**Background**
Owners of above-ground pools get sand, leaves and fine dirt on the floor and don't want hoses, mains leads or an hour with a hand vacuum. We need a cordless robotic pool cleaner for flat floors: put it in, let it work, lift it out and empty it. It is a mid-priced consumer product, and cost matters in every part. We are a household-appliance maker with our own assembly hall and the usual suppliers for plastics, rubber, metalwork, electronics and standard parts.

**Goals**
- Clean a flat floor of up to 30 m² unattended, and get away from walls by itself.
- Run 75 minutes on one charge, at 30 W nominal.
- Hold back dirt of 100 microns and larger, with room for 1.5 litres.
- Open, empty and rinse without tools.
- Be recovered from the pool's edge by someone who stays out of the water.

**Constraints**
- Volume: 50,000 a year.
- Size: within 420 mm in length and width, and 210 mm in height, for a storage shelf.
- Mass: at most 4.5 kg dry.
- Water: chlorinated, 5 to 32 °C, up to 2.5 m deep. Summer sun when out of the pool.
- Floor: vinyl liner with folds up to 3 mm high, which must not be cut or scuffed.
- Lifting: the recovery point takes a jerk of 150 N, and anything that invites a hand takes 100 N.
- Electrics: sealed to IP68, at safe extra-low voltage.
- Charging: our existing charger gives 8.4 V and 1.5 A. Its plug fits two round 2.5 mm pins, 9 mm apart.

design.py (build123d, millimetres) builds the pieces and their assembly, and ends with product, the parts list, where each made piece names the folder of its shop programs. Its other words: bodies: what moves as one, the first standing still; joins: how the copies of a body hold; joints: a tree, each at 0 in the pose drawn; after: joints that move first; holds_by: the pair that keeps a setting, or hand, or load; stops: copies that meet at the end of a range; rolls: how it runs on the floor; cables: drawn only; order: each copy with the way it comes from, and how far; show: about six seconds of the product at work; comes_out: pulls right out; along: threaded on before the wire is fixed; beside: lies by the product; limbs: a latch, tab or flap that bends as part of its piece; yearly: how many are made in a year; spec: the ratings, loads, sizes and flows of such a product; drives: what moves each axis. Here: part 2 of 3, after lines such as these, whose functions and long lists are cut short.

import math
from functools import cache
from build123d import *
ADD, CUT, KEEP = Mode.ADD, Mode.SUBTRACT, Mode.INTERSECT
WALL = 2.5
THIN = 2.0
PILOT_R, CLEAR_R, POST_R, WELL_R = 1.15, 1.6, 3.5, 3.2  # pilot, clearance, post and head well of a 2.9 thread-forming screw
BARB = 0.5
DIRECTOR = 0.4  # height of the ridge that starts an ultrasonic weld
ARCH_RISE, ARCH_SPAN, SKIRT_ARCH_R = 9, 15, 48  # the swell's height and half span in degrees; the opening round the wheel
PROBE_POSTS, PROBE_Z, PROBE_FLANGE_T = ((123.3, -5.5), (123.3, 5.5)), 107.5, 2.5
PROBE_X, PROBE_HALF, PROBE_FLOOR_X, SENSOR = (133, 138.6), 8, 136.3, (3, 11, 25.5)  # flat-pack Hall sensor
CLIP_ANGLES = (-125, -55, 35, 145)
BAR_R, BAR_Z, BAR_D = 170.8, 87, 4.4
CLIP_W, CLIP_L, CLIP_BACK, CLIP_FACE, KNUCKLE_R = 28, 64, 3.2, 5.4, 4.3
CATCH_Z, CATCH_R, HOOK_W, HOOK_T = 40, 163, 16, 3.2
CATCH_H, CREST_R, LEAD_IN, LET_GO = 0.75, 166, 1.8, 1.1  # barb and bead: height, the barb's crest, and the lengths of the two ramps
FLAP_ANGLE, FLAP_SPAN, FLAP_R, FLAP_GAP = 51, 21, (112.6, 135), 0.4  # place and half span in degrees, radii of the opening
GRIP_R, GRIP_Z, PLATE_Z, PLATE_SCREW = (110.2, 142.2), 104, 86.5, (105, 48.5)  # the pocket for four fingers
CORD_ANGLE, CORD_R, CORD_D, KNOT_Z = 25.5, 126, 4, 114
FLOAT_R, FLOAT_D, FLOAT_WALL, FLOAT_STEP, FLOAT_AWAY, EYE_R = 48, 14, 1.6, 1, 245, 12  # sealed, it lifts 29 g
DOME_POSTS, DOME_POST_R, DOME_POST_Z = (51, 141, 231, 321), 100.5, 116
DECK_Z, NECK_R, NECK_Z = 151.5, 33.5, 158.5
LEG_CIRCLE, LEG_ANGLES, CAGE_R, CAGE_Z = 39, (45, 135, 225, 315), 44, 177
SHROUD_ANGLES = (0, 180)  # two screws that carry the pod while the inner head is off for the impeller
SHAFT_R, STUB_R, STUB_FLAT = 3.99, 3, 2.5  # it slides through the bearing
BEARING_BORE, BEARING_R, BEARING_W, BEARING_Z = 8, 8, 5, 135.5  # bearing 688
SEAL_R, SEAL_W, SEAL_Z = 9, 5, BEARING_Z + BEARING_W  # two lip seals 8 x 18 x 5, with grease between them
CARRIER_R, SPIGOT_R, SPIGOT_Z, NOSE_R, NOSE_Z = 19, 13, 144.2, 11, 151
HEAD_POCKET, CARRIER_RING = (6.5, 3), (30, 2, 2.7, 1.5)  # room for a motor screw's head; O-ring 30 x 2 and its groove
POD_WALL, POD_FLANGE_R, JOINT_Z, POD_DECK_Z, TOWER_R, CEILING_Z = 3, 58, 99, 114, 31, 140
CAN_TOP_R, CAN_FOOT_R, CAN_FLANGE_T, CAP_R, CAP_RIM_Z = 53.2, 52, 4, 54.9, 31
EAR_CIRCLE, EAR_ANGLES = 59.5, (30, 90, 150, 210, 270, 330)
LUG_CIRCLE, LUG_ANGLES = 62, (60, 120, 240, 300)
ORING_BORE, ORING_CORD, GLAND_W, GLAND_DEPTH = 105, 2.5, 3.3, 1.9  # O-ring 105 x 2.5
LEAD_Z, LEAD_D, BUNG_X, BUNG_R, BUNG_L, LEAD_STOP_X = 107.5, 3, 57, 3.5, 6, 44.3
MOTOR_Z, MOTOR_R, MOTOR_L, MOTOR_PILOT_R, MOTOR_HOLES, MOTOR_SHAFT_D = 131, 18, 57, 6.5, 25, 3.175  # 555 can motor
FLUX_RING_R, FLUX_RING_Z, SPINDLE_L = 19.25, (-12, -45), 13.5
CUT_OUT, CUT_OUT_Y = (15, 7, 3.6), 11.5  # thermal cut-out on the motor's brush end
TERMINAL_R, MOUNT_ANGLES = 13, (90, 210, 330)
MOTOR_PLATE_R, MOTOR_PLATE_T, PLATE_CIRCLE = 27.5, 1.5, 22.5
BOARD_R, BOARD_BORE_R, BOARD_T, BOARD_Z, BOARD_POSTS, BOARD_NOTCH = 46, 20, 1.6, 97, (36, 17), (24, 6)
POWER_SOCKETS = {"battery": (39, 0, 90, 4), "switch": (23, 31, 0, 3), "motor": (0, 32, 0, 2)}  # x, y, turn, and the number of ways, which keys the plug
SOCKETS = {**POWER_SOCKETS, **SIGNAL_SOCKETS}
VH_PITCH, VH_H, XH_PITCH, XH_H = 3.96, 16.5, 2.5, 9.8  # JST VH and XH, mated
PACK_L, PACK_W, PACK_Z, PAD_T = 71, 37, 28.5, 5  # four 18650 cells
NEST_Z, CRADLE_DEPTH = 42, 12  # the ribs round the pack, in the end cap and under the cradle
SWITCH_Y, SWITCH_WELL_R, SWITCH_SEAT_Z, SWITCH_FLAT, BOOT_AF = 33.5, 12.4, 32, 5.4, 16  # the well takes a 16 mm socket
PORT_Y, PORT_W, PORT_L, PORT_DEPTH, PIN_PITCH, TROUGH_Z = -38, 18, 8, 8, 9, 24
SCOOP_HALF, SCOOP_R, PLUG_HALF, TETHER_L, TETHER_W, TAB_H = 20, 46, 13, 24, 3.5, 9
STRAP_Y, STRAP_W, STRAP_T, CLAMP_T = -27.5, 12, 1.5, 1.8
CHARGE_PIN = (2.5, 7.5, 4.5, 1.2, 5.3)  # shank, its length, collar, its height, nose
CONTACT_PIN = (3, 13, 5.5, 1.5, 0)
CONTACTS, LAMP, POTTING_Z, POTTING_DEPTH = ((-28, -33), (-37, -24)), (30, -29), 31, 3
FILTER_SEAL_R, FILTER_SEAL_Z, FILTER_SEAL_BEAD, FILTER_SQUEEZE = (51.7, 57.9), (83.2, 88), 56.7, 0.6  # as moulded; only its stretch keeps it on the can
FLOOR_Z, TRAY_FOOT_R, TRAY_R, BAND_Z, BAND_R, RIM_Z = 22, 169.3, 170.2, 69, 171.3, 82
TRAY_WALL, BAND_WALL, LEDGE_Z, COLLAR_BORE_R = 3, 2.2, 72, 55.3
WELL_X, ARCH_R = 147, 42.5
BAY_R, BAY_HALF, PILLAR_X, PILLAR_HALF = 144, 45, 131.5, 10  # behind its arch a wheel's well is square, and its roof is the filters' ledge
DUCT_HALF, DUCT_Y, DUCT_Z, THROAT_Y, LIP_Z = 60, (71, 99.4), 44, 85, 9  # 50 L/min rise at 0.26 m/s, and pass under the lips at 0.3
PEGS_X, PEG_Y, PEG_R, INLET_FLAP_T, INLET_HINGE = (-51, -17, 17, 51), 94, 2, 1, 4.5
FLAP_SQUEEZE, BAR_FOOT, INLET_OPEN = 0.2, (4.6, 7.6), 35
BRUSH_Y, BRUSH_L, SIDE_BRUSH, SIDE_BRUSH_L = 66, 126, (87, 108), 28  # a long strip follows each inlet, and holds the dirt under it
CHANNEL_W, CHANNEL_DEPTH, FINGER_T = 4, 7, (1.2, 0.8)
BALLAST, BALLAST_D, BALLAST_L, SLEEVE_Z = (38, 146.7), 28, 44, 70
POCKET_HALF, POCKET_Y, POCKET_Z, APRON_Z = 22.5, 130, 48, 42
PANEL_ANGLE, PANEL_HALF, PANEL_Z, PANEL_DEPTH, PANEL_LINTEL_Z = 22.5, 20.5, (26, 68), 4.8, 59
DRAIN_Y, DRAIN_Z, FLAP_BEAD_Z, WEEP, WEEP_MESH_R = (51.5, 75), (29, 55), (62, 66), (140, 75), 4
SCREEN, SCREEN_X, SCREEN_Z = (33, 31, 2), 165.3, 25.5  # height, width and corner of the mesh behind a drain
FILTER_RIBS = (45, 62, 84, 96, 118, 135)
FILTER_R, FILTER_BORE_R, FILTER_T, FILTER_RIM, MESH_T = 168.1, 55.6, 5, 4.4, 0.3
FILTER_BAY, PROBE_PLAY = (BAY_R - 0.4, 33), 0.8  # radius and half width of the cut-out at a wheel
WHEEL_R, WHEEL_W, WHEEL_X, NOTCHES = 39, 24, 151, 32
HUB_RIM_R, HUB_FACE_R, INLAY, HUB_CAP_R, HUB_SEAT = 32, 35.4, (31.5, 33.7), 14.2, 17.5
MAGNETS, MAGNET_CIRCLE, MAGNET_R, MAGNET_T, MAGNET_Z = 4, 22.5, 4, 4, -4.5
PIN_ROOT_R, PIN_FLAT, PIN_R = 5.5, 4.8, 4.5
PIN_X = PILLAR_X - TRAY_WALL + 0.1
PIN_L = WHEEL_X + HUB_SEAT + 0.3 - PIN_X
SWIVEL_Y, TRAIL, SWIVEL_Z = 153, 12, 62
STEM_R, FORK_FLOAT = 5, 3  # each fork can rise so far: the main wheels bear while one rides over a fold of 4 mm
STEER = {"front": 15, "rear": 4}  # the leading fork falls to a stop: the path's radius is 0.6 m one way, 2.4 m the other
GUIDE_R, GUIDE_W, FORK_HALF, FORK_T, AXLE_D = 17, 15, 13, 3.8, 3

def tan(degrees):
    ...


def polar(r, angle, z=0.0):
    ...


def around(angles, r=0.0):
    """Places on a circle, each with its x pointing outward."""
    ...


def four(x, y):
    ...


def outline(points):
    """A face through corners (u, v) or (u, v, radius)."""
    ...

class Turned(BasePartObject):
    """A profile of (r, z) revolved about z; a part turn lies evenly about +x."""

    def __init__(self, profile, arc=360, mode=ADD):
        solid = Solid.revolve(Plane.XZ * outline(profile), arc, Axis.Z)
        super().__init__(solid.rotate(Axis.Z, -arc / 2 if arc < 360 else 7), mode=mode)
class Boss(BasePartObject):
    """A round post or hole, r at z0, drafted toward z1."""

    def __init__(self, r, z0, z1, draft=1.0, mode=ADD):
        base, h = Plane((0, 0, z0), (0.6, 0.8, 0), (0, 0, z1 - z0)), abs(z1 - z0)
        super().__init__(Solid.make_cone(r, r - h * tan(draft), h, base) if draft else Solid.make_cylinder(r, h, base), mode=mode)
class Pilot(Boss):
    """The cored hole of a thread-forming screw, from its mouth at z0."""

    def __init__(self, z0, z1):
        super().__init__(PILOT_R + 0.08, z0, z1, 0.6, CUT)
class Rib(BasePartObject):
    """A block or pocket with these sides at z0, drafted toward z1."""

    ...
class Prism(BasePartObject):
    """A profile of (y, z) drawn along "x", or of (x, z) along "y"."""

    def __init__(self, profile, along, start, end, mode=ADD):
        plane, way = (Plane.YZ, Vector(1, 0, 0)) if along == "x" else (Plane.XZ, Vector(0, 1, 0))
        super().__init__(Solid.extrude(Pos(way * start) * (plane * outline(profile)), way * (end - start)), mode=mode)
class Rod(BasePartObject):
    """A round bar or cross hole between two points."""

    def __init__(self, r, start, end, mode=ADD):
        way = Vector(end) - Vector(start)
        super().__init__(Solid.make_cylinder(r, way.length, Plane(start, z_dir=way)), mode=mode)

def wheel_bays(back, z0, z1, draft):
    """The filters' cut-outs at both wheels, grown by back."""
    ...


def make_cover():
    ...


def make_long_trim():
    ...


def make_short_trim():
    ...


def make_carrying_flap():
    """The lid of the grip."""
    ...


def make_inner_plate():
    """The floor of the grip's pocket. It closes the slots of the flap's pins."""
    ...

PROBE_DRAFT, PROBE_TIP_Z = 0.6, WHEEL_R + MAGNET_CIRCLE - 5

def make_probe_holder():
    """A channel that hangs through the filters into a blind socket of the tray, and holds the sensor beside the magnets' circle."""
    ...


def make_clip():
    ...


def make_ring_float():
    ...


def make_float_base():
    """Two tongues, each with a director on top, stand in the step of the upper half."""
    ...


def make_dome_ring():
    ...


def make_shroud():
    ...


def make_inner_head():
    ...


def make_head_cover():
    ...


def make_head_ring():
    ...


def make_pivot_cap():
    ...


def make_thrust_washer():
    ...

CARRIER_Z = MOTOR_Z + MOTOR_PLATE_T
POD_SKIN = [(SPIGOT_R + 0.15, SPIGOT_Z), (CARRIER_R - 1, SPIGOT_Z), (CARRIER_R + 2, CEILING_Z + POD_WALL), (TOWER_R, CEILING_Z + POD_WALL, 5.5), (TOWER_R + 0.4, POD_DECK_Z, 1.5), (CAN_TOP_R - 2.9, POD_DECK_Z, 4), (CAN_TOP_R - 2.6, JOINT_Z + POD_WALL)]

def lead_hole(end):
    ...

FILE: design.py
@cache
def make_pod_housing():
    flange, spigot, hole = JOINT_Z + POD_WALL, CAN_TOP_R - POD_WALL - 0.3, lead_hole(BUNG_X + 1)
    bore, cord, width, depth = CARRIER_RING
    groove = [((bore + cord + side * width) / 2, z) for side, z in ((1, CEILING_Z), (1, CEILING_Z + depth), (-1, CEILING_Z + depth), (-1, CEILING_Z))]
    with BuildPart() as pod:
        Turned([*POD_SKIN, (POD_FLANGE_R, flange), (POD_FLANGE_R, JOINT_Z), (spigot, JOINT_Z), (spigot, JOINT_Z - 2.4), (spigot - 0.6, JOINT_Z - 3), (spigot - 2.2, JOINT_Z - 3),
                (spigot - 2.5, POD_DECK_Z - POD_WALL, 1), (TOWER_R - 2.6, POD_DECK_Z - POD_WALL, 4), (TOWER_R - 3, CEILING_Z, 1.8),
                *groove, (SPIGOT_R + 0.5, CEILING_Z), (SPIGOT_R + 0.1, CEILING_Z + 0.4), (SPIGOT_R + 0.1, SPIGOT_Z - 1.5)])
        with around(EAR_ANGLES):
            Rib(CAN_TOP_R - 4, EAR_CIRCLE - 2, -1, 1, JOINT_Z + 1, JOINT_Z + 10)
        with around(EAR_ANGLES, EAR_CIRCLE):
            Boss(POST_R + 0.2, JOINT_Z, JOINT_Z + 12)
            Pilot(JOINT_Z - 1, JOINT_Z + 10)
        with BuildSketch(Plane.XY.offset(JOINT_Z)):
            with around(LUG_ANGLES):
                add(outline([(54, -9), (LUG_CIRCLE + 9.5, 0, 4.4), (54, 9)]))
        extrude(amount=POD_WALL)
        with around(LUG_ANGLES, LUG_CIRCLE):
            Boss(CLEAR_R, JOINT_Z - 1, flange + 1, 0, CUT)
        with Locations(*four(*BOARD_POSTS)):
            Boss(POST_R, POD_DECK_Z - 2, BOARD_Z)
            Pilot(BOARD_Z - 1, POD_DECK_Z - POD_WALL)
        with around(MOUNT_ANGLES, PLATE_CIRCLE):
            Boss(POST_R - 0.2, CEILING_Z + 1, CARRIER_Z)
            Pilot(MOTOR_Z, CEILING_Z + 1.2)
        Prism([(-5.8, flange - 1), (5.8, flange - 1), (5.6, LEAD_Z + 5.6, 5.4), (-5.6, LEAD_Z + 5.6, 5.4)], "x", CAN_TOP_R - 5, BUNG_X)  # gland of the sensor's lead
        add(hole, mode=CUT)
    return pod.part


@cache
def make_pod_can():
    foot, under, seat = FLOOR_Z + POD_WALL, JOINT_Z - CAN_FLANGE_T, (ORING_BORE + ORING_CORD) / 2
    ridge, land = CAN_FOOT_R - POD_WALL / 2, foot + DIRECTOR
    with BuildPart() as can:
        Turned([(CAN_FOOT_R - POD_WALL, land), (ridge - 0.4, land), (ridge - 0.1, foot), (ridge + 0.1, foot), (ridge + 0.4, land), (CAN_FOOT_R, land),  # the director of the weld to the end cap
                (CAN_TOP_R, under), (POD_FLANGE_R, under), (POD_FLANGE_R, JOINT_Z), (CAN_TOP_R - POD_WALL + 0.5, JOINT_Z), (CAN_TOP_R - POD_WALL, JOINT_Z - 0.5)])
        with around(EAR_ANGLES, EAR_CIRCLE):
            Boss(4.2, JOINT_Z, under)
            Boss(CLEAR_R, under - 1, JOINT_Z + 1, 0, CUT)
        with around([a + side for a in EAR_ANGLES for side in (-18, 18)]):
            Rib(CAN_TOP_R - 1, POD_FLANGE_R - 0.3, -1, 1, under + 1, FILTER_SEAL_Z[1])  # ribs of the flange, which back the filter seal
        Turned([(seat - GLAND_W / 2, JOINT_Z + 1), (seat - GLAND_W / 2, JOINT_Z - GLAND_DEPTH), (seat + GLAND_W / 2, JOINT_Z - GLAND_DEPTH), (seat + GLAND_W / 2, JOINT_Z + 1)], mode=CUT)
    return can.part


@cache
def make_filter_seal():
    """It grips the can, holds the filters' inner rim down, and shuts the gap between them and the pod."""
    (bore, rim), (low, high), tip = FILTER_SEAL_R, FILTER_SEAL_Z, RIM_Z - FILTER_SQUEEZE
    with BuildPart() as seal:
        Turned([(bore, low), (FILTER_SEAL_BEAD - 1.2, low), (FILTER_SEAL_BEAD - 0.4, tip), (FILTER_SEAL_BEAD + 0.4, tip), (rim, low), (rim, high, 0.5), (bore + 0.5, high), (bore, high - 0.5)])
    return seal.part


def cap_hollows(t):
    """The switch well, the scoop round the charge port and the trough of its plug's tether, grown by t."""
    with BuildPart() as hollows:
        Rib(-SCOOP_HALF - t, SCOOP_HALF + t, -60, PORT_Y + 7 + t, FLOOR_Z - 1, TROUGH_Z + t, 2, 3 + t)
        Boss(SCOOP_R + t, FLOOR_Z - 1, TROUGH_Z + t, 2, KEEP)
        Rib(-PLUG_HALF - 1 - t, PLUG_HALF + 1 + t, PORT_Y - t, PORT_Y + TETHER_L + 1 + t, FLOOR_Z - 1, TROUGH_Z + t, 2, 3 + t)
        Rib(-PORT_W / 2 - t, PORT_W / 2 + t, PORT_Y - PORT_L / 2 - t, PORT_Y + PORT_L / 2 + t, TROUGH_Z - 0.5, TROUGH_Z + PORT_DEPTH + t, 0.6, 1.5 + t)
        with Locations((0, SWITCH_Y)):
            Boss(SWITCH_WELL_R + t, FLOOR_Z - 1, SWITCH_SEAT_Z + t)
    return hollows.part


PORT_TOP_Z = TROUGH_Z + PORT_DEPTH + WALL


@cache
def make_pod_cap():
    floor, bumps, hollows = FLOOR_Z + POD_WALL, cap_hollows(WALL), cap_hollows(0)
    with BuildPart() as cap:
        Turned([(0, FLOOR_Z), (CAP_R - 0.3, FLOOR_Z, 2), (CAP_R, CAP_RIM_Z), (CAN_FOOT_R + 0.3, CAP_RIM_Z), (CAN_FOOT_R + 0.1, floor), (0, floor)])
        add(bumps)
        Boss(60, FLOOR_Z, FLOOR_Z - 5, 0, CUT)
        with Locations((0, STRAP_Y)):
            Boss(POST_R - 0.3, TROUGH_Z + 1, TROUGH_Z + 9.5)
        with Locations((0, PORT_Y)):  # the well in which the charge pins are potted
            Rib(-PORT_W / 2 - 1.5, PORT_W / 2 + 1.5, -PORT_L / 2 - 1.5, PORT_L / 2 + 1.5, PORT_TOP_Z, PORT_TOP_Z + POTTING_DEPTH, 1, 3)
            Rib(-PORT_W / 2, PORT_W / 2, -PORT_L / 2, PORT_L / 2, PORT_TOP_Z, PORT_TOP_Z + POTTING_DEPTH + 1, -1, 1.5, CUT)
        with around((0, 180)):  # the pack's nest
            Rib(PACK_L / 2 + 0.2, PACK_L / 2 + 2.2, -6, 6, floor - 1, NEST_Z, 0.6)
            with Locations((26, 0), (-26, 0)):
                Rib(-5, 5, PACK_W / 2 + 0.2, PACK_W / 2 + 2.2, floor - 1, NEST_Z, 0.6)
        with Locations(*CONTACTS):
            Boss(CONTACT_PIN[0] / 2 + 2.2, floor - 1, POTTING_Z)
            Boss(CONTACT_PIN[0] / 2 + 0.03, FLOOR_Z - 1, POTTING_Z + 1, -0.6, CUT)
        with Locations(LAMP):
            Boss(4.7, floor - 1, POTTING_Z)
            Boss(2.53, FLOOR_Z - 1, POTTING_Z + 1, -0.6, CUT)  # 5 mm lamp
        add(hollows, mode=CUT)
        with Locations((0, STRAP_Y)):
            Pilot(TROUGH_Z - 1, TROUGH_Z + 7.5)
        with BuildSketch(Plane.XY.offset(SWITCH_SEAT_Z)):  # M12 bush, with the flat that keeps it from turning
            with Locations((0, SWITCH_Y)):
                Circle(6.1)
            with Locations((SWITCH_FLAT + 2.1, SWITCH_Y)):
                Rectangle(4, 12, mode=CUT)
        extrude(amount=WALL, mode=CUT)
        with Locations((PIN_PITCH / 2, PORT_Y), (-PIN_PITCH / 2, PORT_Y)):
            Boss(CHARGE_PIN[0] / 2 + 0.03, TROUGH_Z, PORT_TOP_Z + 1, 0, CUT)
    return cap.part


@cache
def make_port_plug():
    """Its tether passes the clamp on both sides and comes back under it, so the plug draws straight off the pins and swings clear."""
    anchor, deep = STRAP_Y - PORT_Y, PORT_DEPTH - CHARGE_PIN[3] - 0.3
    with BuildPart() as plug:
        Rib(-PLUG_HALF, PLUG_HALF, 0, TETHER_L, -STRAP_T, 0, 0, 3)
        Rib(TETHER_W - PLUG_HALF, PLUG_HALF - TETHER_W, 3, TETHER_L - TETHER_W, -STRAP_T - 1, 1, 0, 1, CUT)
        Rib(-STRAP_W / 2, STRAP_W / 2, anchor - 4, TETHER_L - 1, -STRAP_T, 0, 0, 1)
        Rib(-PLUG_HALF - 2, PLUG_HALF + 2, -4.8, 4.8, -STRAP_T - 1, 0, 0, 4.5)
        Rib(-7, 7, -1.5, 1.5, -1, -TAB_H, 2, 1)  # tab for finger and thumb
        Rib(-PORT_W / 2 - 0.2, PORT_W / 2 + 0.2, -PORT_L / 2 - 0.2, PORT_L / 2 + 0.2, -1, deep, 0.6, 1.7)
        Rib(-PORT_W / 2 - 0.5, PORT_W / 2 + 0.5, -PORT_L / 2 - 0.5, PORT_L / 2 + 0.5, 2.5, 4, 8, 2)  # sealing lip
        with Locations((PIN_PITCH / 2, 0), (-PIN_PITCH / 2, 0)):
            Boss(CHARGE_PIN[0] / 2, 1, PORT_DEPTH, 0, CUT)
        with Locations((0, anchor)):
            Boss(CLEAR_R, -3, 1, 0, CUT)
    return plug.part


@cache
def make_strap_clamp():
    with BuildPart() as clamp:
        Rib(-STRAP_W / 2 - 2.5, STRAP_W / 2 + 2.5, -4.5, 4.5, 0, CLAMP_T, 0, 1)
        with Locations((STRAP_W / 2 + 1.4, 0), (-STRAP_W / 2 - 1.4, 0)):
            Rib(-1.1, 1.1, -3.5, 3.5, 1, CLAMP_T + STRAP_T - 0.2, 0)  # feet, which limit the squeeze
        Boss(CLEAR_R, -1, 4, 0, CUT)
    return clamp.part


def headed_pin(shank, length, head, height, nose):
    """With a nose, the head is a collar. It lies on the wet side, so water and plug press it onto its seat."""
    r, end = shank / 2, height + nose
    with BuildPart() as pin:
        Turned([(0, -length), (r - 0.3, -length), (r, 0.3 - length), (r, 0), (head / 2, 0), (head / 2, height, 0.5), *([(r, height), (r, end - 0.3), (r - 0.3, end)] if nose else []), (0, end)])
    return pin.part


@cache
def make_charge_pin():
    return headed_pin(*CHARGE_PIN)


@cache
def make_water_contact():
    return headed_pin(*CONTACT_PIN)


def motor_plate_holes():
    """(diameter, x, y): the 555 motor's pilot and two M3 screws, and three screws to the housing."""
    return [(2 * MOTOR_PILOT_R + 0.1, 0, 0), (3.4, MOTOR_HOLES / 2, 0), (3.4, -MOTOR_HOLES / 2, 0), *((2 * CLEAR_R, *polar(PLATE_CIRCLE, a)[:2]) for a in MOUNT_ANGLES)]


@cache
def make_motor_plate():
    with BuildPart() as plate:
        with BuildSketch():
            Circle(MOTOR_PLATE_R)
            for d, x, y in motor_plate_holes():
                with Locations((x, y)):
                    Circle(d / 2, mode=CUT)
        extrude(amount=MOTOR_PLATE_T)
    return plate.part


@cache
def make_control_board():
    with BuildPart() as board:
        with BuildSketch():
            Circle(BOARD_R)
            Circle(BOARD_BORE_R, mode=CUT)
            with Locations((BOARD_BORE_R, 0)):
                SlotCenterToCenter(2 * (BOARD_NOTCH[0] - BOARD_BORE_R), BOARD_NOTCH[1], mode=CUT)  # way for the sensor's lead
            with Locations(*four(*BOARD_POSTS)):
                Circle(CLEAR_R, mode=CUT)
            for x, y, turn, ways in POWER_SOCKETS.values():
                with Locations(Pos(x, -y) * Rot(0, 0, turn)):
                    with GridLocations((ways - 1) * VH_PITCH, 0, 2, 1):  # only the outer ways have pins
                        Circle(0.85, mode=CUT)
        extrude(amount=BOARD_T)
    return board.part


CRADLE_Z = PACK_Z + PACK_W


@cache
def make_battery_cradle():
    y, top = PACK_W / 2 + 0.3, BOARD_Z - BOARD_T
    with BuildPart() as cradle:
        Rib(-BOARD_POSTS[0] - 5.5, BOARD_POSTS[0] + 5.5, -BOARD_POSTS[1] - 5.5, BOARD_POSTS[1] + 5.5, CRADLE_Z, CRADLE_Z + THIN, 0, 5.5)
        with around((0, 180)):
            Rib(-28, 28, y, y + THIN, CRADLE_Z + 1, CRADLE_Z - CRADLE_DEPTH, 0.6)
        with Locations(*four(*BOARD_POSTS)):
            Boss(WELL_R + 1.8, CRADLE_Z + 1, top, 0.6)
            Boss(WELL_R + 0.1, CRADLE_Z - 1, top - THIN, 0.6, CUT)
            Boss(CLEAR_R, top - 3, top + 1, 0, CUT)
    return cradle.part


PAD = (PACK_L - 7, PACK_W / 2, 3)


@cache
def make_foam_pad():
    with BuildPart() as pad:
        with BuildSketch():
            RectangleRounded(*PAD)
        extrude(amount=PAD_T)
    return pad.part


# ---------------------------------------------------------------- tray


def tray_r(z):
    return TRAY_FOOT_R + (TRAY_R - TRAY_FOOT_R) * (z - FLOOR_Z) / (BAND_Z - FLOOR_Z)


def wheel_well(t):
    r, low = ARCH_R + t, FLOOR_Z - 2
    with BuildPart() as arch:
        Prism([(-r - 0.7, low), (r + 0.7, low), (r - 0.7, WHEEL_R + r, r - 0.1 - 1.5), (0.7 - r, WHEEL_R + r, r - 0.1 - 1.5)], "x", 140, 185)
        Rib(WELL_X - t, 190, -60, 60, low, 90, 0.6, mode=KEEP)
    with BuildPart() as well:
        Rib(120, 185, -BAY_HALF - t, BAY_HALF + t, low, LEDGE_Z - TRAY_WALL + t, 0.6)
        Boss(BAY_R - t, low, LEDGE_Z, -0.6, CUT)
        if not t:
            Boss(TRAY_FOOT_R - THIN, low, LEDGE_Z, 0.6, KEEP)  # the tray's wall stays, as an apron round the arch
        add(arch.part)
    return well.part


def guide_pocket(t):
    low = FLOOR_Z - 2
    with BuildPart() as pocket:
        Rib(-POCKET_HALF - t, POCKET_HALF + t, POCKET_Y - t, 185, low, POCKET_Z + t, 1, 4 + t)
        Rib(-BALLAST[0] - t, BALLAST[0] + t, BALLAST[1], 184, low, POCKET_Z + t)
        with Locations(BALLAST, (-BALLAST[0], BALLAST[1])):
            Boss(BALLAST_D / 2 + 2.3 - t, low, POCKET_Z + 5, -0.6, CUT)
        if not t:
            Turned([(TRAY_FOOT_R - THIN, APRON_Z), (190, APRON_Z), (190, POCKET_Z + 1), (TRAY_FOOT_R - THIN - 0.15, POCKET_Z + 1)], mode=CUT)  # apron
    return pocket.part


def brush_places():
    """Middle and length of each brush strip."""
    return [((0, side * BRUSH_Y), BRUSH_L) for side in (-1, 1)] + [(at, SIDE_BRUSH_L) for at in four(*SIDE_BRUSH)]


@cache
def tray_body(t):
    """The tray's outer shape, t inside its skin, before the rim is trimmed."""
    low, step, band = FLOOR_Z - 2, BAND_Z + (LEDGE_Z - BAND_Z) * t / TRAY_WALL, BAND_R - BAND_WALL * t / TRAY_WALL
    well, pocket = wheel_well(t), guide_pocket(t)
    with BuildPart() as body:
        Turned([(0, FLOOR_Z + t), (TRAY_FOOT_R - t, FLOOR_Z + t, 3.5 - t), (TRAY_R - t, step), (band, step), (band + 0.3, 94 + t), (0, 94 + t)])
        with around((0, 180)):
            add(well, mode=CUT)
            add(pocket, mode=CUT)
            Rib(PILLAR_X - t, BAY_R - TRAY_WALL + t * 0.7, -PILLAR_HALF - t, PILLAR_HALF + t, low, WHEEL_R + 7 + t, 0.6, mode=CUT)  # pillar of the wheel pin
            Rib(-DUCT_HALF - t, DUCT_HALF + t, DUCT_Y[0] - t, DUCT_Y[1] + t, low, DUCT_Z - TRAY_WALL + t, 0.6, 1 + t, CUT)  # inlet
        for at, length in brush_places():
            with Locations(at):
                Rib(0.1 - length / 2 - t, length / 2 - 0.1 + t, -CHANNEL_W / 2 - t, CHANNEL_W / 2 + t, low, FLOOR_Z + CHANNEL_DEPTH + t, 0.6, mode=CUT)
        with around(CLIP_ANGLES):
            Rib(CATCH_R - t, 180, -HOOK_W / 2 - 2.5 - t, HOOK_W / 2 + 2.5 + t, low, CATCH_Z + t, mode=CUT)
    return body.part


def above_rim(drop=0.0):
    """All that lies over the tray's rim, which rises behind each wheel arch."""
    with BuildPart() as above:
        Rib(-260, 260, -260, 260, RIM_Z - drop, 160, 0)
        Rod(SKIRT_ARCH_R + 3 - drop, (-270, 0, WHEEL_R), (270, 0, WHEEL_R), CUT)
    return above.part


def side_holes(end):
    """The wheel pin's seat and the drain windows of the +x side."""
    with BuildPart() as holes:
        with BuildSketch(Plane.YZ.offset(PIN_X - 3)):
            with Locations((0, WHEEL_R)):
                Circle(PIN_ROOT_R + 0.05)
            with Locations((0, WHEEL_R - PIN_FLAT - 2.05)):
                Rectangle(12, 4, mode=CUT)
        extrude(amount=end - PIN_X + 3)
        middle = sum(DRAIN_Z) / 2
        for z0, z1 in ((DRAIN_Z[0], middle - 1.5), (middle + 1.5, DRAIN_Z[1])):
            Prism([(-DRAIN_Y[0], z0, 2), (-DRAIN_Y[1], z0, 2), (-DRAIN_Y[1], z1, 2), (-DRAIN_Y[0], z1, 2)], "x", BAY_R + 2, end)
    return holes.part


@cache
def make_tray():
    floor, outside, inside, above, holes = FLOOR_Z + TRAY_WALL, tray_body(0), tray_body(TRAY_WALL), above_rim(), side_holes(180)
    lean = (TRAY_R - TRAY_FOOT_R) / (BAND_Z - FLOOR_Z)
    with BuildPart() as lip:  # the inlet's outer wall and cheeks reach down toward the pool's floor; the brush strip is its inner wall
        Rib(-DUCT_HALF - WALL, DUCT_HALF + WALL, BRUSH_Y + CHANNEL_W / 2 + 0.6, THROAT_Y + WALL + 0.3, DUCT_Z - 2, LIP_Z, 0.6)
        Rib(-DUCT_HALF - 0.2, DUCT_HALF + 0.2, BRUSH_Y, THROAT_Y + 0.2, LIP_Z - 1, DUCT_Z, 0.6, mode=CUT)
        Rib(-DUCT_HALF - WALL - 1, DUCT_HALF + WALL + 1, BRUSH_Y, THROAT_Y - 1, FLOOR_Z + 1, DUCT_Z, 0, mode=CUT)
    with BuildPart() as room:
        add(inside)
        Boss(COLLAR_BORE_R + 3.1, floor - 1, LEDGE_Z, 0.6, CUT)
        with around((0, 180)):
            with around([-PANEL_ANGLE]):  # flat seat of the drain's mesh
                Prism([(SCREEN_X - lean * (SCREEN_Z - floor + 1), floor - 1), (175, floor - 1), (175, SCREEN_Z + SCREEN[0] + 1), (SCREEN_X + lean * (SCREEN[0] + 1), SCREEN_Z + SCREEN[0] + 1)], "y", -20, 20, CUT)
            Rib(-BALLAST[0], BALLAST[0], POCKET_Y + 2.5, POCKET_Y + 10, floor - 1, POCKET_Z + TRAY_WALL, mode=CUT)
            with around(FILTER_RIBS):
                Rib(FILTER_R - 4, 175, -1.1, 1.1, floor - 1, LEDGE_Z, 0.6, mode=CUT)  # the filters stand on these
            with Locations((0, SWIVEL_Y)):
                Boss(STEM_R + 2.6, POCKET_Z + 1, SWIVEL_Z, 1, CUT)
            with Locations(*((x, PEG_Y) for x in PEGS_X)):
                Boss(PEG_R, DUCT_Z - 1, DUCT_Z + 4, 1, CUT)
        Rib(PILLAR_X - TRAY_WALL + 0.3, BAY_R, 0.3 - PILLAR_HALF - TRAY_WALL, PILLAR_HALF + TRAY_WALL - 0.3, WHEEL_R + 9, LEDGE_Z, 0.6, mode=CUT)  # the probe's socket
        with Locations(*four(*BALLAST)):
            Boss(BALLAST_D / 2 + 2.9, floor - 1, SLEEVE_Z, 0.6, CUT)
        with around([math.degrees(math.atan2(y, x)) for x, y in four(*BALLAST)], math.hypot(*BALLAST)):
            Rib(0, 25, -12, 12, floor - 1, SLEEVE_Z, 0.6, mode=CUT)  # ties each sleeve to the wall
    with BuildPart() as tray:
        add(outside)
        with around((0, 180)):
            add(lip.part)
        with around(CLIP_ANGLES), Locations((0, CLIP_W / 2 + 1.6), (0, -CLIP_W / 2 - 1.6)):
            Rib(TRAY_R - 3, BAND_R - 0.8, -0.8, 0.8, BAND_Z + 0.5, FLOOR_Z + 3.5, 0.5)  # a rib on each side of a clip
        add(room.part, mode=CUT)
        add(above, mode=CUT)
        Rib(PILLAR_X, BAY_R - TRAY_WALL + 0.3, -PILLAR_HALF + 0.5, PILLAR_HALF - 0.5, WHEEL_R + 10, LEDGE_Z + 1, -0.6, mode=CUT)
        Turned([(0, FLOOR_Z - 1), (COLLAR_BORE_R, FLOOR_Z - 1), (COLLAR_BORE_R + 0.55, LEDGE_Z - 0.6), (COLLAR_BORE_R + 1.5, LEDGE_Z + 1), (0, LEDGE_Z + 1)], mode=CUT)
        with Locations(*four(*BALLAST)):
            Boss(BALLAST_D / 2 + 0.15, floor, SLEEVE_Z + 1, -0.6, CUT)
        with around((0, 180)):
            Rib(0.6 - DUCT_HALF, DUCT_HALF - 0.6, DUCT_Y[0] + 0.4, THROAT_Y - 0.3, DUCT_Z - 4, DUCT_Z + 1, 0, 1, CUT)
        for turn, swing in zip((180, 0), STEER.values()):
            with around([turn]), Locations((0, SWIVEL_Y)):
                Boss(STEM_R + 0.15, POCKET_Z - 1, SWIVEL_Z + 1, 0.6, CUT)
                for side in (-1, 1):  # stops of the fork
                    with around([90 + side * swing]):
                        Rib(-15, -10.5, *sorted((-side * 2.5, -side * 6.5)), POCKET_Z + 1, POCKET_Z - FORK_FLOAT - 3.3, 0.6)
        with Locations(*four(*WEEP)):
            Boss(1.25, FLOOR_Z - 1, floor + 1, 0, CUT)  # weep holes
        with around((0, 180)):
            add(holes, mode=CUT)
        with around(CLIP_ANGLES, CREST_R + 0.2):  # beads that keep the clips shut
            Prism([(0, CATCH_Z + 0.5), (0, CATCH_Z), (LET_GO, CATCH_Z - CATCH_H), (LET_GO + 0.3, CATCH_Z - CATCH_H), (LET_GO + 0.3 + LEAD_IN, CATCH_Z), (LET_GO + 0.3 + LEAD_IN, CATCH_Z + 0.5)], "y", -HOOK_W / 2, HOOK_W / 2)
    return tray.part


def on_tray(t0, t1, z0, z1):
    """A profile between two distances from the tray's wall."""
    return [(tray_r(z0) + t0, z0), (tray_r(z0) + t1, z0), (tray_r(z1) + t1, z1), (tray_r(z1) + t0, z1)]


def radial_block(half, z0, z1, corner):
    """A block that points along +x, drafted outward."""
    with BuildPart() as block:
        with Locations(Rot(0, 90, 0)):
            Rib(-z1, -z0, -half, half, 165, 180, 1.5, corner)
    return block.part


@cache
def make_side_panel():
    """A frame that holds the drain flap by its bead. The flap swings out through it."""
    outer, inner = radial_block(PANEL_HALF, *PANEL_Z, 2.5), radial_block(PANEL_HALF - 1.8, PANEL_Z[0] - 6, PANEL_Z[1] - 1.8, 1)
    with BuildPart() as room:
        Turned(on_tray(-1, PANEL_DEPTH - 1.6, 15, 75), 30)
        Turned(on_tray(0, PANEL_DEPTH + 1, 15, PANEL_LINTEL_Z), 30)
        add(inner, mode=KEEP)
        Turned(on_tray(0.85, PANEL_DEPTH, FLAP_BEAD_Z[0] - 1.6, FLAP_BEAD_Z[0] - 0.1), 30, CUT)  # the drain flap hangs on this rib
    with BuildPart() as panel:
        Turned(on_tray(0, PANEL_DEPTH, 15, 75), 28)
        add(outer, mode=KEEP)
        add(room.part, mode=CUT)
    return panel.part

@cache
def make_drain_flap():
    plan = radial_block(PANEL_HALF - 2.5, PANEL_Z[0], FLAP_BEAD_Z[1], 1)
    ribs = [at for z in (PANEL_Z[0] + 1.2, PANEL_Z[0] + 5.2) for at in ((0.8, z), (2.2, z + 0.1), (2.2, z + 1.1), (0.8, z + 1.2))]  # they keep its lip straight
    section = [(0, 20), (0.8, 20), *ribs, (0.8, FLAP_BEAD_Z[0]), (PANEL_DEPTH - 1.7, FLAP_BEAD_Z[0]), (PANEL_DEPTH - 1.7, 70), (0, 70)]
    with BuildPart() as flap:
        Turned([(tray_r(z) + t, z) for t, z in section], 28)
        add(plan, mode=KEEP)
    return flap.part


@cache
def make_drain_mesh():
    with BuildPart() as mesh:
        with BuildSketch():
            RectangleRounded(*SCREEN)
        extrude(amount=MESH_T)
    return mesh.part


@cache
def make_weep_mesh():
    with BuildPart() as mesh:
        with BuildSketch():
            Circle(WEEP_MESH_R)
        extrude(amount=MESH_T)
    return mesh.part


INLET_FLAP = (2 * DUCT_HALF + 2, DUCT_Y[0] - 1.5 - PEG_Y, BAR_FOOT[0] - 0.4, 3, 2 * PEG_R - 0.4)  # length, near and far edge, corner, hole


@cache
def make_inlet_flap():
    length, near, far, corner, hole = INLET_FLAP
    with BuildPart() as flap:
        Rib(-length / 2, length / 2, near, far, 0, INLET_FLAP_T, 0, corner)
        with Locations(*((x, 0) for x in PEGS_X)):
            Boss(hole / 2, -1, 3, 0, CUT)
    return flap.part


@cache
def make_flap_bar():
    half, under = INLET_FLAP[0] / 2 - 2, INLET_FLAP_T - FLAP_SQUEEZE
    with BuildPart() as bar:
        Rib(-half, half, 0.5 - INLET_HINGE, BAR_FOOT[1], 0, under + THIN, 0, 2)
        Rib(-half - 1, half + 1, -10, BAR_FOOT[0], -1, under, 0, mode=CUT)  # leaves the foot, which is welded to the tray and sets the squeeze
        with Locations(*((x, 0) for x in PEGS_X)):
            Boss(PEG_R + 0.3, -1, 4, 0, CUT)
    return bar.part


def brush(length, fingers):
    """Its tips sweep the floor. A finger bends over a fold of 3 mm with 0.03 N."""
    bead, tip, half, (root, end) = CHANNEL_DEPTH, -FLOOR_Z, CHANNEL_W / 2 + 0.1, FINGER_T
    flank = [(half - 0.5, bead), (half, bead - 1), (half, 4.5), (half + 0.3, 2.5), (half, 2.2), (half, 0.5), (root / 2, -1.5), (end / 2, tip)]  # with a barb that grips the channel
    with BuildPart() as strip:
        Prism(flank + [(-y, z) for y, z in reversed(flank)], "x", -length / 2, length / 2)
        with GridLocations(length / fingers, 0, fingers - 1, 1):
            Prism([(-0.6, tip - 1), (0.6, tip - 1), (0.6, -2, 0.5), (-0.6, -2, 0.5)], "y", -3, 3, CUT)
    return strip.part


@cache
def make_long_brush():
    return brush(BRUSH_L, 8)


@cache
def make_short_brush():
    return brush(SIDE_BRUSH_L, 2)


@cache
def make_ballast():
    with BuildPart() as slug:
        Boss(BALLAST_D / 2, 0, BALLAST_L, 0)
    return slug.part


@cache
def make_ballast_lid():
    r, plug = BALLAST_D / 2, FLOOR_Z + TRAY_WALL + BALLAST_L + 0.5 - SLEEVE_Z
    with BuildPart() as lid:
        Turned([(0, plug), (r + 0.3, plug), (r + 0.5, 0), (r + 1.5, 0), (r + 1.5, 1.5), (0, 1.5)])
    return lid.part


PROBE_HOLE = (PROBE_X[0] - PROBE_PLAY, PROBE_X[1] + PROBE_PLAY, PROBE_HALF + PROBE_PLAY)


def filter_plan(back):
    """The filter's outline, back from its edges."""
    with BuildSketch() as bays:
        Rectangle(380, 2 * (FILTER_BAY[1] + back))
        Circle(FILTER_BAY[0] - back, mode=CUT)
    with BuildSketch() as plan:
        Circle(FILTER_R - back)
        add(bays.sketch, mode=CUT)
        Circle(FILTER_BORE_R + back, mode=CUT)
        with Locations((PROBE_HOLE[0] - back + 15, 0)):
            Rectangle(30, 2 * (PROBE_HOLE[2] + back), mode=CUT)  # way for the probe
    return plan.sketch


MESH_BACK = 1.5


@cache
def make_mesh():
    plan = filter_plan(MESH_BACK)
    with BuildPart() as mesh:
        extrude(plan, MESH_T)
    return mesh.part


def filter_rim(back0, back1):
    """A solid between two of the filter's outlines, from its underside to its top."""
    draft = math.degrees(math.atan((back1 - back0) / FILTER_T))
    bays, (near, far, half) = wheel_bays(back0, 0, FILTER_T, draft), PROBE_HOLE
    with BuildPart() as body:
        Boss(FILTER_R - back0, 0, FILTER_T, draft)
        add(bays, mode=CUT)
        Boss(FILTER_BORE_R + back0, 0, FILTER_T, -draft, CUT)
        Rib(near - back0, far + back0, -half - back0, half + back0, 0, FILTER_T, -draft, mode=CUT)
    return body.part


@cache
def make_filter_frame():
    outside, inside, mesh = filter_rim(0, 0.1), filter_rim(FILTER_RIM, FILTER_RIM - 0.1), make_mesh()
    with BuildPart() as windows:
        add(inside)
        with around(range(15, 360, 30)):
            Rib(50, 175, -1.3, 1.3, -1, FILTER_T + 1, mode=CUT)
        Turned([(110.7, -1), (113.3, -1), (113.2, FILTER_T + 1), (110.8, FILTER_T + 1)], mode=CUT)
    with BuildPart() as frame:
        add(outside)
        add(windows.part, mode=CUT)
        add(mesh, mode=CUT)
    return frame.part


# ---------------------------------------------------------------- wheels

FLANGE_Z, INLAY_Z = WHEEL_W - 3.5, WHEEL_W - 1.2


def tyre_keys():
    """The ring of tyre in the hub's face, and the slots through which it is keyed to the tread."""
    with BuildPart() as keys:
        Turned([(INLAY[0], INLAY_Z), (INLAY[1], INLAY_Z), (INLAY[1], WHEEL_W), (INLAY[0], WHEEL_W)])
        with around(range(20, 360, 45)):
            Turned([(HUB_RIM_R + 0.1, FLANGE_Z), (INLAY[1] - 0.1, FLANGE_Z), (INLAY[1] - 0.1, INLAY_Z + 0.5), (HUB_RIM_R + 0.1, INLAY_Z + 0.5)], 20)
    return keys.part


@cache
def make_wheel_hub():
    face, under, nose, keys = WHEEL_W - WALL, HUB_SEAT - WALL, BAY_R + 0.7 - WHEEL_X, tyre_keys()
    with BuildPart() as hub:
        Turned([(PIN_R + 0.7, nose), (7, nose), (7.3, under), (HUB_CAP_R + 2.1, under), (HUB_CAP_R + 2.3, face), (HUB_RIM_R - 2.5, face, 1), (HUB_RIM_R - 2.2, 0), (HUB_RIM_R - 0.3, 0), (HUB_RIM_R, FLANGE_Z),
                (HUB_FACE_R, FLANGE_Z), (HUB_FACE_R - 0.04, WHEEL_W), (HUB_CAP_R + 0.5, WHEEL_W), (HUB_CAP_R + 0.1, WHEEL_W - 0.4), (HUB_CAP_R, HUB_SEAT), (PIN_R + 0.13, HUB_SEAT), (PIN_R + 0.38, nose + 0.4)])
        with around(range(0, 360, 360 // MAGNETS)):
            Rib(6, HUB_CAP_R + 1.5, -0.9, 0.9, under + 1, 2, 0.6)
            Rib(HUB_CAP_R + 1, MAGNET_CIRCLE - MAGNET_R - 0.5, -0.95, 0.95, face + 1, 2, 0.6)
        with around(range(0, 360, 360 // MAGNETS), MAGNET_CIRCLE):
            Boss(MAGNET_R + 1.9, face + 1, MAGNET_Z, 0.6)
            Boss(MAGNET_R - 0.5, MAGNET_Z - 1, face - 0.5, 0.6, CUT)
            Boss(MAGNET_R + 0.15, MAGNET_Z - 1, MAGNET_Z + MAGNET_T, 0.6, CUT)  # 8 x 4 magnet
        with around(range(45, 360, 90)):
            Turned([(HUB_CAP_R - 2.2, under - 1), (HUB_CAP_R, under - 1), (HUB_CAP_R, HUB_SEAT), (HUB_CAP_R - 2.2, HUB_SEAT)], 30, CUT)  # for the cap's legs
        add(keys, mode=CUT)
    return hub.part


TREAD_Z = 13


@cache
def make_tyre():
    keys = tyre_keys()
    with BuildPart() as tyre:
        Turned([(HUB_RIM_R - 0.3, 0), (WHEEL_R - 0.3, 0, 1.2), (WHEEL_R, TREAD_Z), (WHEEL_R - 0.25, WHEEL_W, 2.4), (HUB_FACE_R - 0.04, WHEEL_W), (HUB_FACE_R, FLANGE_Z), (HUB_RIM_R, FLANGE_Z)])
        add(keys)
        with PolarLocations(WHEEL_R, NOTCHES, 180 / NOTCHES):
            Prism([(1, TREAD_Z - 4.3), (-0.8, TREAD_Z - 3), (-0.8, TREAD_Z + 3), (1, TREAD_Z + 4.3)], "y", -1.7, 1.7, CUT)
        with PolarLocations(WHEEL_R, NOTCHES):
            Prism([(1, -1), (-1.3, -1), (-1.1, 5.5), (1, 6.8)], "y", -1.7, 1.7, CUT)
    return tyre.part


@cache
def make_hub_cap():
    r, under, catch, barb = HUB_CAP_R - 0.15, WHEEL_W - 1.7, HUB_SEAT - WALL, BARB + 0.15
    with BuildPart() as leg:  # its barb lets go at 45 degrees, so the cap can be prised off the wheel's screw
        Turned([(r - 1.25, under + 0.5), (r - 0.08, under + 0.5), (r, catch), (r + barb, catch - barb), (r + barb, catch - 1.1), (r - 0.3, catch - 3), (r - 1.1, catch - 3)], 30)
        Rib(10, 16, -2.9, 2.9, under + 1, catch - 4, mode=KEEP)
    with BuildPart() as cap:
        Turned([(0, under), (r, under), (r - 0.05, WHEEL_W + 0.3, 0.6), (10.8, WHEEL_W + 0.3), (10.3, WHEEL_W - 0.1), (0, WHEEL_W - 0.1)])
        Turned([(8.9, under + 0.5), (10.4, under + 0.5), (10.3, HUB_SEAT), (9, HUB_SEAT)])
        with around(range(45, 360, 90)):
            add(leg.part)
    return cap.part


@cache
def make_wheel_pin():
    root = BAY_R - PIN_X
    with BuildPart() as pin:
        Turned([(2.9, -WALL), (8, -WALL), (8, 0), (PIN_ROOT_R, 0), (PIN_ROOT_R - 0.13, root - 0.5), (PIN_R + 0.25, root), (PIN_R, PIN_L - 0.5), (PIN_R - 0.5, PIN_L), (1.5, PIN_L), (1.35, PIN_L - 14), (2.5, PIN_L - 15.5)])
        Rib(PIN_FLAT, 7, -6, 6, 0, root - 0.1, -0.6, mode=CUT)
    return pin.part


FORK_TOP = POCKET_Z - FORK_FLOAT - GUIDE_R
ARM = [(-4, FORK_TOP - 0.5), (-4, FORK_TOP - 5), (TRAIL - 5.2, -4, 3.5), (TRAIL + 5.5, -4, 3.5), (7.5, FORK_TOP - 4.5), (7.3, FORK_TOP - 0.5)]


def fork_gap(grow=0.0):
    with BuildPart() as gap:
        Rib(FORK_T - FORK_HALF - grow, FORK_HALF - FORK_T + grow, -40, 40, -6, FORK_TOP - 4 + grow, 0.6)
    return gap.part


@cache
def make_fork():
    """Its origin lies on the swivel's axis, level with the axle; the wheel trails toward +y."""
    gap = fork_gap()
    with BuildPart() as fork:
        Prism(ARM, "x", -FORK_HALF, FORK_HALF)
        Rib(-FORK_HALF, FORK_HALF, -40, 40, -4, FORK_TOP, 0.6, mode=KEEP)
        add(gap, mode=CUT)
        Rib(-2.5, 2.5, -14.5, -3, FORK_TOP - 3.5, FORK_TOP - 0.5, 0)  # tail, between the tray's stops
        Boss(STEM_R + 1.8, FORK_TOP - 3.5, FORK_TOP, 0)
        Boss(STEM_R, FORK_TOP - 1, SWIVEL_Z - GUIDE_R + 0.3, 0.6)
        Pilot(SWIVEL_Z - GUIDE_R + 1, FORK_TOP - 2)
        Rod(AXLE_D / 2 - 0.03, (-20, TRAIL, 0), (20, TRAIL, 0), CUT)
    return fork.part


@cache
def make_swivel_cap():
    drop = POCKET_Z + TRAY_WALL + 0.5 - SWIVEL_Z
    with BuildPart() as cap:
        Turned([(CLEAR_R, 0), (8.5, 0), (8.7, drop), (10.5, drop), (10.3, WALL, 1), (CLEAR_R, WALL)])
    return cap.part


@cache
def make_guide_wheel():
    half, bore = GUIDE_W / 2, AXLE_D / 2 + 0.08
    with BuildPart() as wheel:
        with BuildSketch(Plane.XZ):
            with BuildLine():
                Polyline((14.1, half), (13.2, half), (13.1, 1), (4, 1), (3.9, half + 1), (bore + 0.1, half + 1), (bore, 0), (bore + 0.1, -half - 1), (3.9, -half - 1), (4, -1), (13.1, -1), (13.2, -half), (14.1, -half))
                ThreePointArc((14.1, -half), (GUIDE_R, 0), (14.1, half))
            make_face()
        revolve(axis=Axis.Z)
        with around(range(0, 360, 90)):
            for side in (-1, 1):
                Rib(3, 13.6, -0.7, 0.7, 0, side * (half - 0.3))
    return wheel.part


# ---------------------------------------------------------------- bought parts


def tapping_screw(d, length):
    """Thread-forming; drawn at its outer diameter."""
    with BuildPart() as screw:
        head, height = 0.95 * d, 0.83 * d
        Turned([(0, -length), (0.1 * d, -length), (d / 2, 0.8 * d - length), (d / 2, 0), (head, 0), (head, 0.55 * height), (0.65 * head, height), (0, height)])
        with around((0, 90)):
            Rib(-d / 2, d / 2, -0.35, 0.35, height + 0.1, 0.5 * height, 0, mode=CUT)
    return screw.part


def machine_screw(length):
    with BuildPart() as screw:
        Turned([(0, -length), (1.15, -length), (1.5, 0.35 - length), (1.5, 0), (2.8, 0), (2.8, 1.1), (1.6, 2.4), (0, 2.4)])
        with around((0, 90)):
            Rib(-1.4, 1.4, -0.35, 0.35, 2.5, 1.2, 0, mode=CUT)
    return screw.part


def sleeve(bore, outside, length):
    with BuildPart() as ring:
        Boss(outside / 2, 0, length, 0)
        if bore:
            Boss(bore / 2, 0, length, 0, CUT)
    return ring.part


@cache
def make_short_screw():
    return tapping_screw(2.9, 9.5)


@cache
def make_long_screw():
    return tapping_screw(2.9, 13)


@cache
def make_wheel_screw():
    return tapping_screw(3.5, 13)


@cache
def make_motor_screw():
    return machine_screw(5)


@cache
def make_impeller_screw():
    return machine_screw(8)


@cache
def make_wheel_washer():
    return sleeve(4.3, 12, 1)


@cache
def make_axle():
    return sleeve(0, AXLE_D, 2 * FORK_HALF)


@cache
def make_magnet():
    return sleeve(0, 2 * MAGNET_R, MAGNET_T)


@cache
def make_bearing_inner():
    return sleeve(BEARING_BORE, 10.6, BEARING_W)


@cache
def make_bearing_outer():
    with BuildPart() as ring:
        Turned([(5.5, 0), (BEARING_R - 0.3, 0), (BEARING_R, 0.3), (BEARING_R, BEARING_W - 0.3), (BEARING_R - 0.3, BEARING_W), (5.5, BEARING_W)])
    return ring.part


@cache
def make_lip_seal():
    with BuildPart() as seal:
        Turned([(SHAFT_R + 0.4, 0.6), (6, 0.6), (6.4, 0), (SEAL_R - 0.4, 0), (SEAL_R + 0.1, 0.5), (SEAL_R + 0.1, SEAL_W), (7.4, SEAL_W), (7.4, 1.8), (5.6, 1.8), (5.6, 4.2), (SHAFT_R + 0.4, 4.2), (SHAFT_R - 0.15, 3.2)])
    return seal.part


def o_ring(bore, cord):
    with BuildPart() as ring:
        Torus((bore + cord) / 2, cord / 2)
    return ring.part


@cache
def make_o_ring():
    return o_ring(ORING_BORE, ORING_CORD)


@cache
def make_carrier_ring():
    return o_ring(*CARRIER_RING[:2])


@cache
def make_cut_out():
    length, width, height = CUT_OUT
    with BuildPart() as case:
        Rib(-length / 2, length / 2, -width / 2, width / 2, 0, -height, 0, 1)
    return case.part


@cache
def make_cable_seal():
    return sleeve(LEAD_D, 2 * BUNG_R + 0.6, BUNG_L)


@cache
def make_motor():
    with BuildPart() as motor:
        Turned([(0, -MOTOR_L - 4), (5, -MOTOR_L - 4), (5, -MOTOR_L), (MOTOR_R, -MOTOR_L, 1),
                (MOTOR_R, FLUX_RING_Z[1]), (FLUX_RING_R, FLUX_RING_Z[1]), (FLUX_RING_R, FLUX_RING_Z[0]), (MOTOR_R, FLUX_RING_Z[0]),
                (MOTOR_R, 0, 1.5), (MOTOR_PILOT_R, 0), (MOTOR_PILOT_R, 4), (MOTOR_SHAFT_D / 2 + 0.03, 4),
                (MOTOR_SHAFT_D / 2 + 0.03, -6), (11.7, -6), (11.7, 6 - MOTOR_L), (MOTOR_SHAFT_D / 2 + 0.03, 6 - MOTOR_L), (MOTOR_SHAFT_D / 2 + 0.03, -MOTOR_L - 2), (0, -MOTOR_L - 2)])
        with Locations((MOTOR_HOLES / 2, 0), (-MOTOR_HOLES / 2, 0)):
            Boss(1.5, 1, -5, 0, CUT)
        with Locations((TERMINAL_R, 0), (-TERMINAL_R, 0)):
            Rib(-0.3, 0.3, -2, 2, 1 - MOTOR_L, -MOTOR_L - 5, 0)
    return motor.part


@cache
def make_armature():
    with BuildPart() as armature:
        Boss(MOTOR_SHAFT_D / 2, -MOTOR_L - 1.5, SPINDLE_L, 0)
        Boss(11.3, -6.3, 6.3 - MOTOR_L, 0)
    return armature.part


@cache
def make_battery():
    with BuildPart() as pack:
        Prism([(y, z + PACK_W / 2, 9) for y, z in four(PACK_W / 2, PACK_W / 2)], "x", -PACK_L / 2, PACK_L / 2)
    return pack.part


@cache
def make_switch():
    with BuildPart() as switch:
        Boss(8, 0, 16, 0)
        Boss(6, 0, -7, 0)
        Rib(SWITCH_FLAT, 7, -5, 5, 0, -8, 0, mode=CUT)
        Boss(3.5, -7, -9.5, 0)
        with Locations((3, 0), (-3, 0)):
            Rib(-0.3, 0.3, -1.4, 1.4, 16, 21, 0)
    return switch.part


@cache
def make_switch_boot():
    with BuildPart() as boot:
        Turned([(6, 0), (9, 0), (9, -4.5, 1), (7.2, -5.2), (6.5, -9, 3), (0, -9), (0, -7.4), (4, -7.4), (4, -5), (6, -5)])
        with BuildSketch():
            RegularPolygon(BOOT_AF / 2, 6, major_radius=False)
        extrude(amount=-10, mode=KEEP)
    return boot.part


@cache
def make_lamp():
    with BuildPart() as lamp:
        Turned([(0, 0), (2.9, 0), (2.9, 1), (2.5, 1), (2.5, 8.6, 2.4), (0, 8.6)])
        with Locations((1.25, 0), (-1.25, 0)):
            Rib(-0.25, 0.25, -0.25, 0.25, 0, -4, 0)
    return lamp.part


@cache
def make_sensor():
    t, w, length = SENSOR
    with BuildPart() as sensor:
        Rib(-t, 0, -w / 2, w / 2, 0, length, 0, 0.5)
    return sensor.part


@cache
def make_cable_stop():
    return sleeve(LEAD_D, LEAD_D + 1.5, 3)


def socket(w, d, h):
    with BuildPart() as header:  # pins and latch are left out
        Rib(-w / 2, w / 2, -d / 2, d / 2, 0, h, 0)
        Rib(0.8 - w / 2, w / 2 - 0.8, 0.8 - d / 2, d / 2 - 0.8, 2, h + 1, 0, mode=CUT)
        Rib(-1, 1, 0, d, 2, h + 1, 0, mode=CUT)  # keyway
    return header.part


def plug(w, d, h):
    with BuildPart() as housing:
        Rib(0.8 - w / 2, w / 2 - 0.8, 0.8 - d / 2, d / 2 - 0.8, 2, h, 0)
        Rib(-0.9, 0.9, 0, d / 2, 2, h, 0)
    return housing.part


@cache
def make_power_socket():
    return socket(7.9, 8.5, 10)


@cache
def make_power_plug():
    return plug(7.9, 8.5, VH_H)


@cache
def make_wide_power_socket():
    return socket(11.8, 8.5, 10)


@cache
def make_wide_power_plug():
    return plug(11.8, 8.5, VH_H)


@cache
def make_pack_socket():
    return socket(15.8, 8.5, 10)


@cache
def make_pack_plug():
    return plug(15.8, 8.5, VH_H)


@cache
def make_signal_socket():
    return socket(9.9, 5.8, 7)


@cache
def make_signal_plug():
    return plug(9.9, 5.8, XH_H)


@cache
def make_narrow_signal_socket():
    return socket(7.4, 5.8, 7)


@cache
def make_narrow_signal_plug():
    return plug(7.4, 5.8, XH_H)


@cache
def make_wide_signal_socket():
    return socket(12.4, 5.8, 7)


@cache
def make_wide_signal_plug():
    return plug(12.4, 5.8, XH_H)


# ---------------------------------------------------------------- places

FLIP = Rot(180, 0, 0)
HERE = Location()
FLAP_AT = Rot(0, 0, FLAP_ANGLE)
MOTOR_AT = Pos(0, 0, MOTOR_Z)
WHEELS_AT = [Rot(0, 0, a) * Pos(WHEEL_X, 0, WHEEL_R) * Rot(0, 90, 0) for a in (180, 0)]
FORKS_AT = [Rot(0, 0, a) * Pos(0, SWIVEL_Y, GUIDE_R) for a in (180, 0)]
PANELS_AT = [Rot(0, 0, a) for a in (180 - PANEL_ANGLE, -PANEL_ANGLE)]
SCREEN_AT = Pos(SCREEN_X, 0, SCREEN_Z) * Rot(0, math.degrees(math.atan2(TRAY_R - TRAY_FOOT_R, BAND_Z - FLOOR_Z)) - 90, 0) * Pos(SCREEN[0] / 2, 0)
CORD_AT = Rot(0, 0, CORD_ANGLE)
FLOAT_AT = Pos(polar(FLOAT_AWAY, FLAP_ANGLE, FLOAT_D / 2)) * Rot(0, 0, FLAP_ANGLE)
SENSOR_AT = Pos(PROBE_FLOOR_X + (PROBE_Z - PROBE_FLANGE_T - PROBE_TIP_Z) * tan(PROBE_DRAFT), 0, PROBE_TIP_Z) * Rot(0, -PROBE_DRAFT, 0)
SOCKET_Z = BOARD_Z - BOARD_T
CLAMP_Z = TROUGH_Z - STRAP_T + 0.2 - CLAMP_T


def socket_at(name):
    x, y, turn, _ = SOCKETS[name]
    return Pos(x, y, SOCKET_Z) * Rot(0, 0, turn) * FLIP


def ring_of(angles, r, z):
    return [Pos(polar(r, a, z)) for a in angles]


if __name__ == "__main__":
    assembly = Compound(children=[
        HERE * make_tray(),  # Tray-1
        *[at * make_side_panel() for at in PANELS_AT],  # Side panel
        *[at * make_drain_flap() for at in PANELS_AT],  # Drain flap
        *[at * SCREEN_AT * make_drain_mesh() for at in PANELS_AT],  # Drain mesh
        *[Pos(*at, FLOOR_Z + TRAY_WALL) * make_weep_mesh() for at in four(*WEEP)],  # Weep mesh
        *[Rot(0, 0, a) * Pos(0, PEG_Y, DUCT_Z) * make_inlet_flap() for a in (180, 0)],  # Inlet flap
        *[Rot(0, 0, a) * Pos(0, PEG_Y, DUCT_Z) * make_flap_bar() for a in (180, 0)],  # Flap bar
        *[Pos(*at, FLOOR_Z) * make_long_brush() for at, _ in brush_places()[:2]],  # Long brush
        *[Pos(*at, FLOOR_Z) * make_short_brush() for at, _ in brush_places()[2:]],  # Short brush
        *[Pos(*at, FLOOR_Z + TRAY_WALL) * make_ballast() for at in four(*BALLAST)],  # Ballast
        *[Pos(*at, SLEEVE_Z) * make_ballast_lid() for at in four(*BALLAST)],  # Ballast lid
        *[Pos(0, 0, LEDGE_Z + k * FILTER_T) * make_filter_frame() for k in (0, 1)],  # Filter frame
        Pos(0, 0, LEDGE_Z) * make_mesh(),  # Standard filter mesh-1
        Pos(0, 0, LEDGE_Z + FILTER_T) * make_mesh(),  # Fine filter mesh-1
        *[at * Pos(0, 0, PIN_X - WHEEL_X) * make_wheel_pin() for at in WHEELS_AT],  # Wheel pin
        *[at * make_wheel_hub() for at in WHEELS_AT],  # Wheel hub
        *[at * make_tyre() for at in WHEELS_AT],  # Tyre
        *[at * make_hub_cap() for at in WHEELS_AT],  # Hub cap
        *[at * Pos(0, 0, HUB_SEAT + 0.3) * make_wheel_washer() for at in WHEELS_AT],  # Wheel washer
        *[at * Pos(0, 0, HUB_SEAT + 1.3) * make_wheel_screw() for at in WHEELS_AT],  # Wheel screw
        *[WHEELS_AT[1] * at * make_magnet() for at in ring_of(range(0, 360, 360 // MAGNETS), MAGNET_CIRCLE, MAGNET_Z)],  # Magnet
        *[at * make_fork() for at in FORKS_AT],  # Fork
        *[at * Pos(0, TRAIL) * Rot(0, 90, 0) * make_guide_wheel() for at in FORKS_AT],  # Guide wheel
        *[at * Pos(-FORK_HALF, TRAIL) * Rot(0, 90, 0) * make_axle() for at in FORKS_AT],  # Guide axle
        *[at * Pos(0, 0, SWIVEL_Z + 0.3 - GUIDE_R) * make_swivel_cap() for at in FORKS_AT],  # Swivel cap
        *[at * Pos(0, 0, SWIVEL_Z + 0.3 + WALL - GUIDE_R) * make_short_screw() for at in FORKS_AT],  # Swivel screw
        HERE * make_cover(),  # Cover-1
        *[Rot(0, 0, a) * make_long_trim() for a in (180, 0)],  # Long trim
        *[Rot(0, 0, a) * make_short_trim() for a in (270, 90)],  # Short trim
        *[Rot(0, 0, a) * Pos(BAR_R, 0, BAR_Z) * make_clip() for a in CLIP_ANGLES],  # Clip
        FLAP_AT * make_carrying_flap(),  # Carrying flap-1
        FLAP_AT * make_inner_plate(),  # Inner plate-1
        *[FLAP_AT * Pos(PLATE_SCREW[0], side * PLATE_SCREW[1], GRIP_Z - THIN) * FLIP * make_long_screw() for side in (-1, 1)],  # Plate screw
        FLOAT_AT * Pos(0, 0, DIRECTOR) * make_ring_float(),  # Ring float-1
        FLOAT_AT * FLIP * make_float_base(),  # Float base-1
        HERE * make_probe_holder(),  # Probe holder-1
        SENSOR_AT * make_sensor(),  # Wheel sensor-1
        *[Pos(*at, PROBE_Z - PROBE_FLANGE_T) * FLIP * make_short_screw() for at in PROBE_POSTS],  # Probe screw
        HERE * make_dome_ring(),  # Dome ring-1
        *[at * FLIP * make_short_screw() for at in ring_of(DOME_POSTS, DOME_POST_R, DOME_POST_Z - THIN)],  # Dome screw
        HERE * make_shroud(),  # Shroud-1
        *[at * make_short_screw() for at in ring_of(SHROUD_ANGLES, LEG_CIRCLE, DECK_Z)],  # Shroud screw
        HERE * make_inner_head(),  # Inner head-1
        *[at * make_long_screw() for at in ring_of(LEG_ANGLES, LEG_CIRCLE, DECK_Z + THIN)],  # Head screw
        Pos(0, 0, CAGE_Z) * make_thrust_washer(),  # Thrust washer-1
        HERE * make_head_ring(),  # Head ring-1
        HERE * make_head_cover(),  # Head cover-1
        HERE * make_pivot_cap(),  # Pivot cap-1
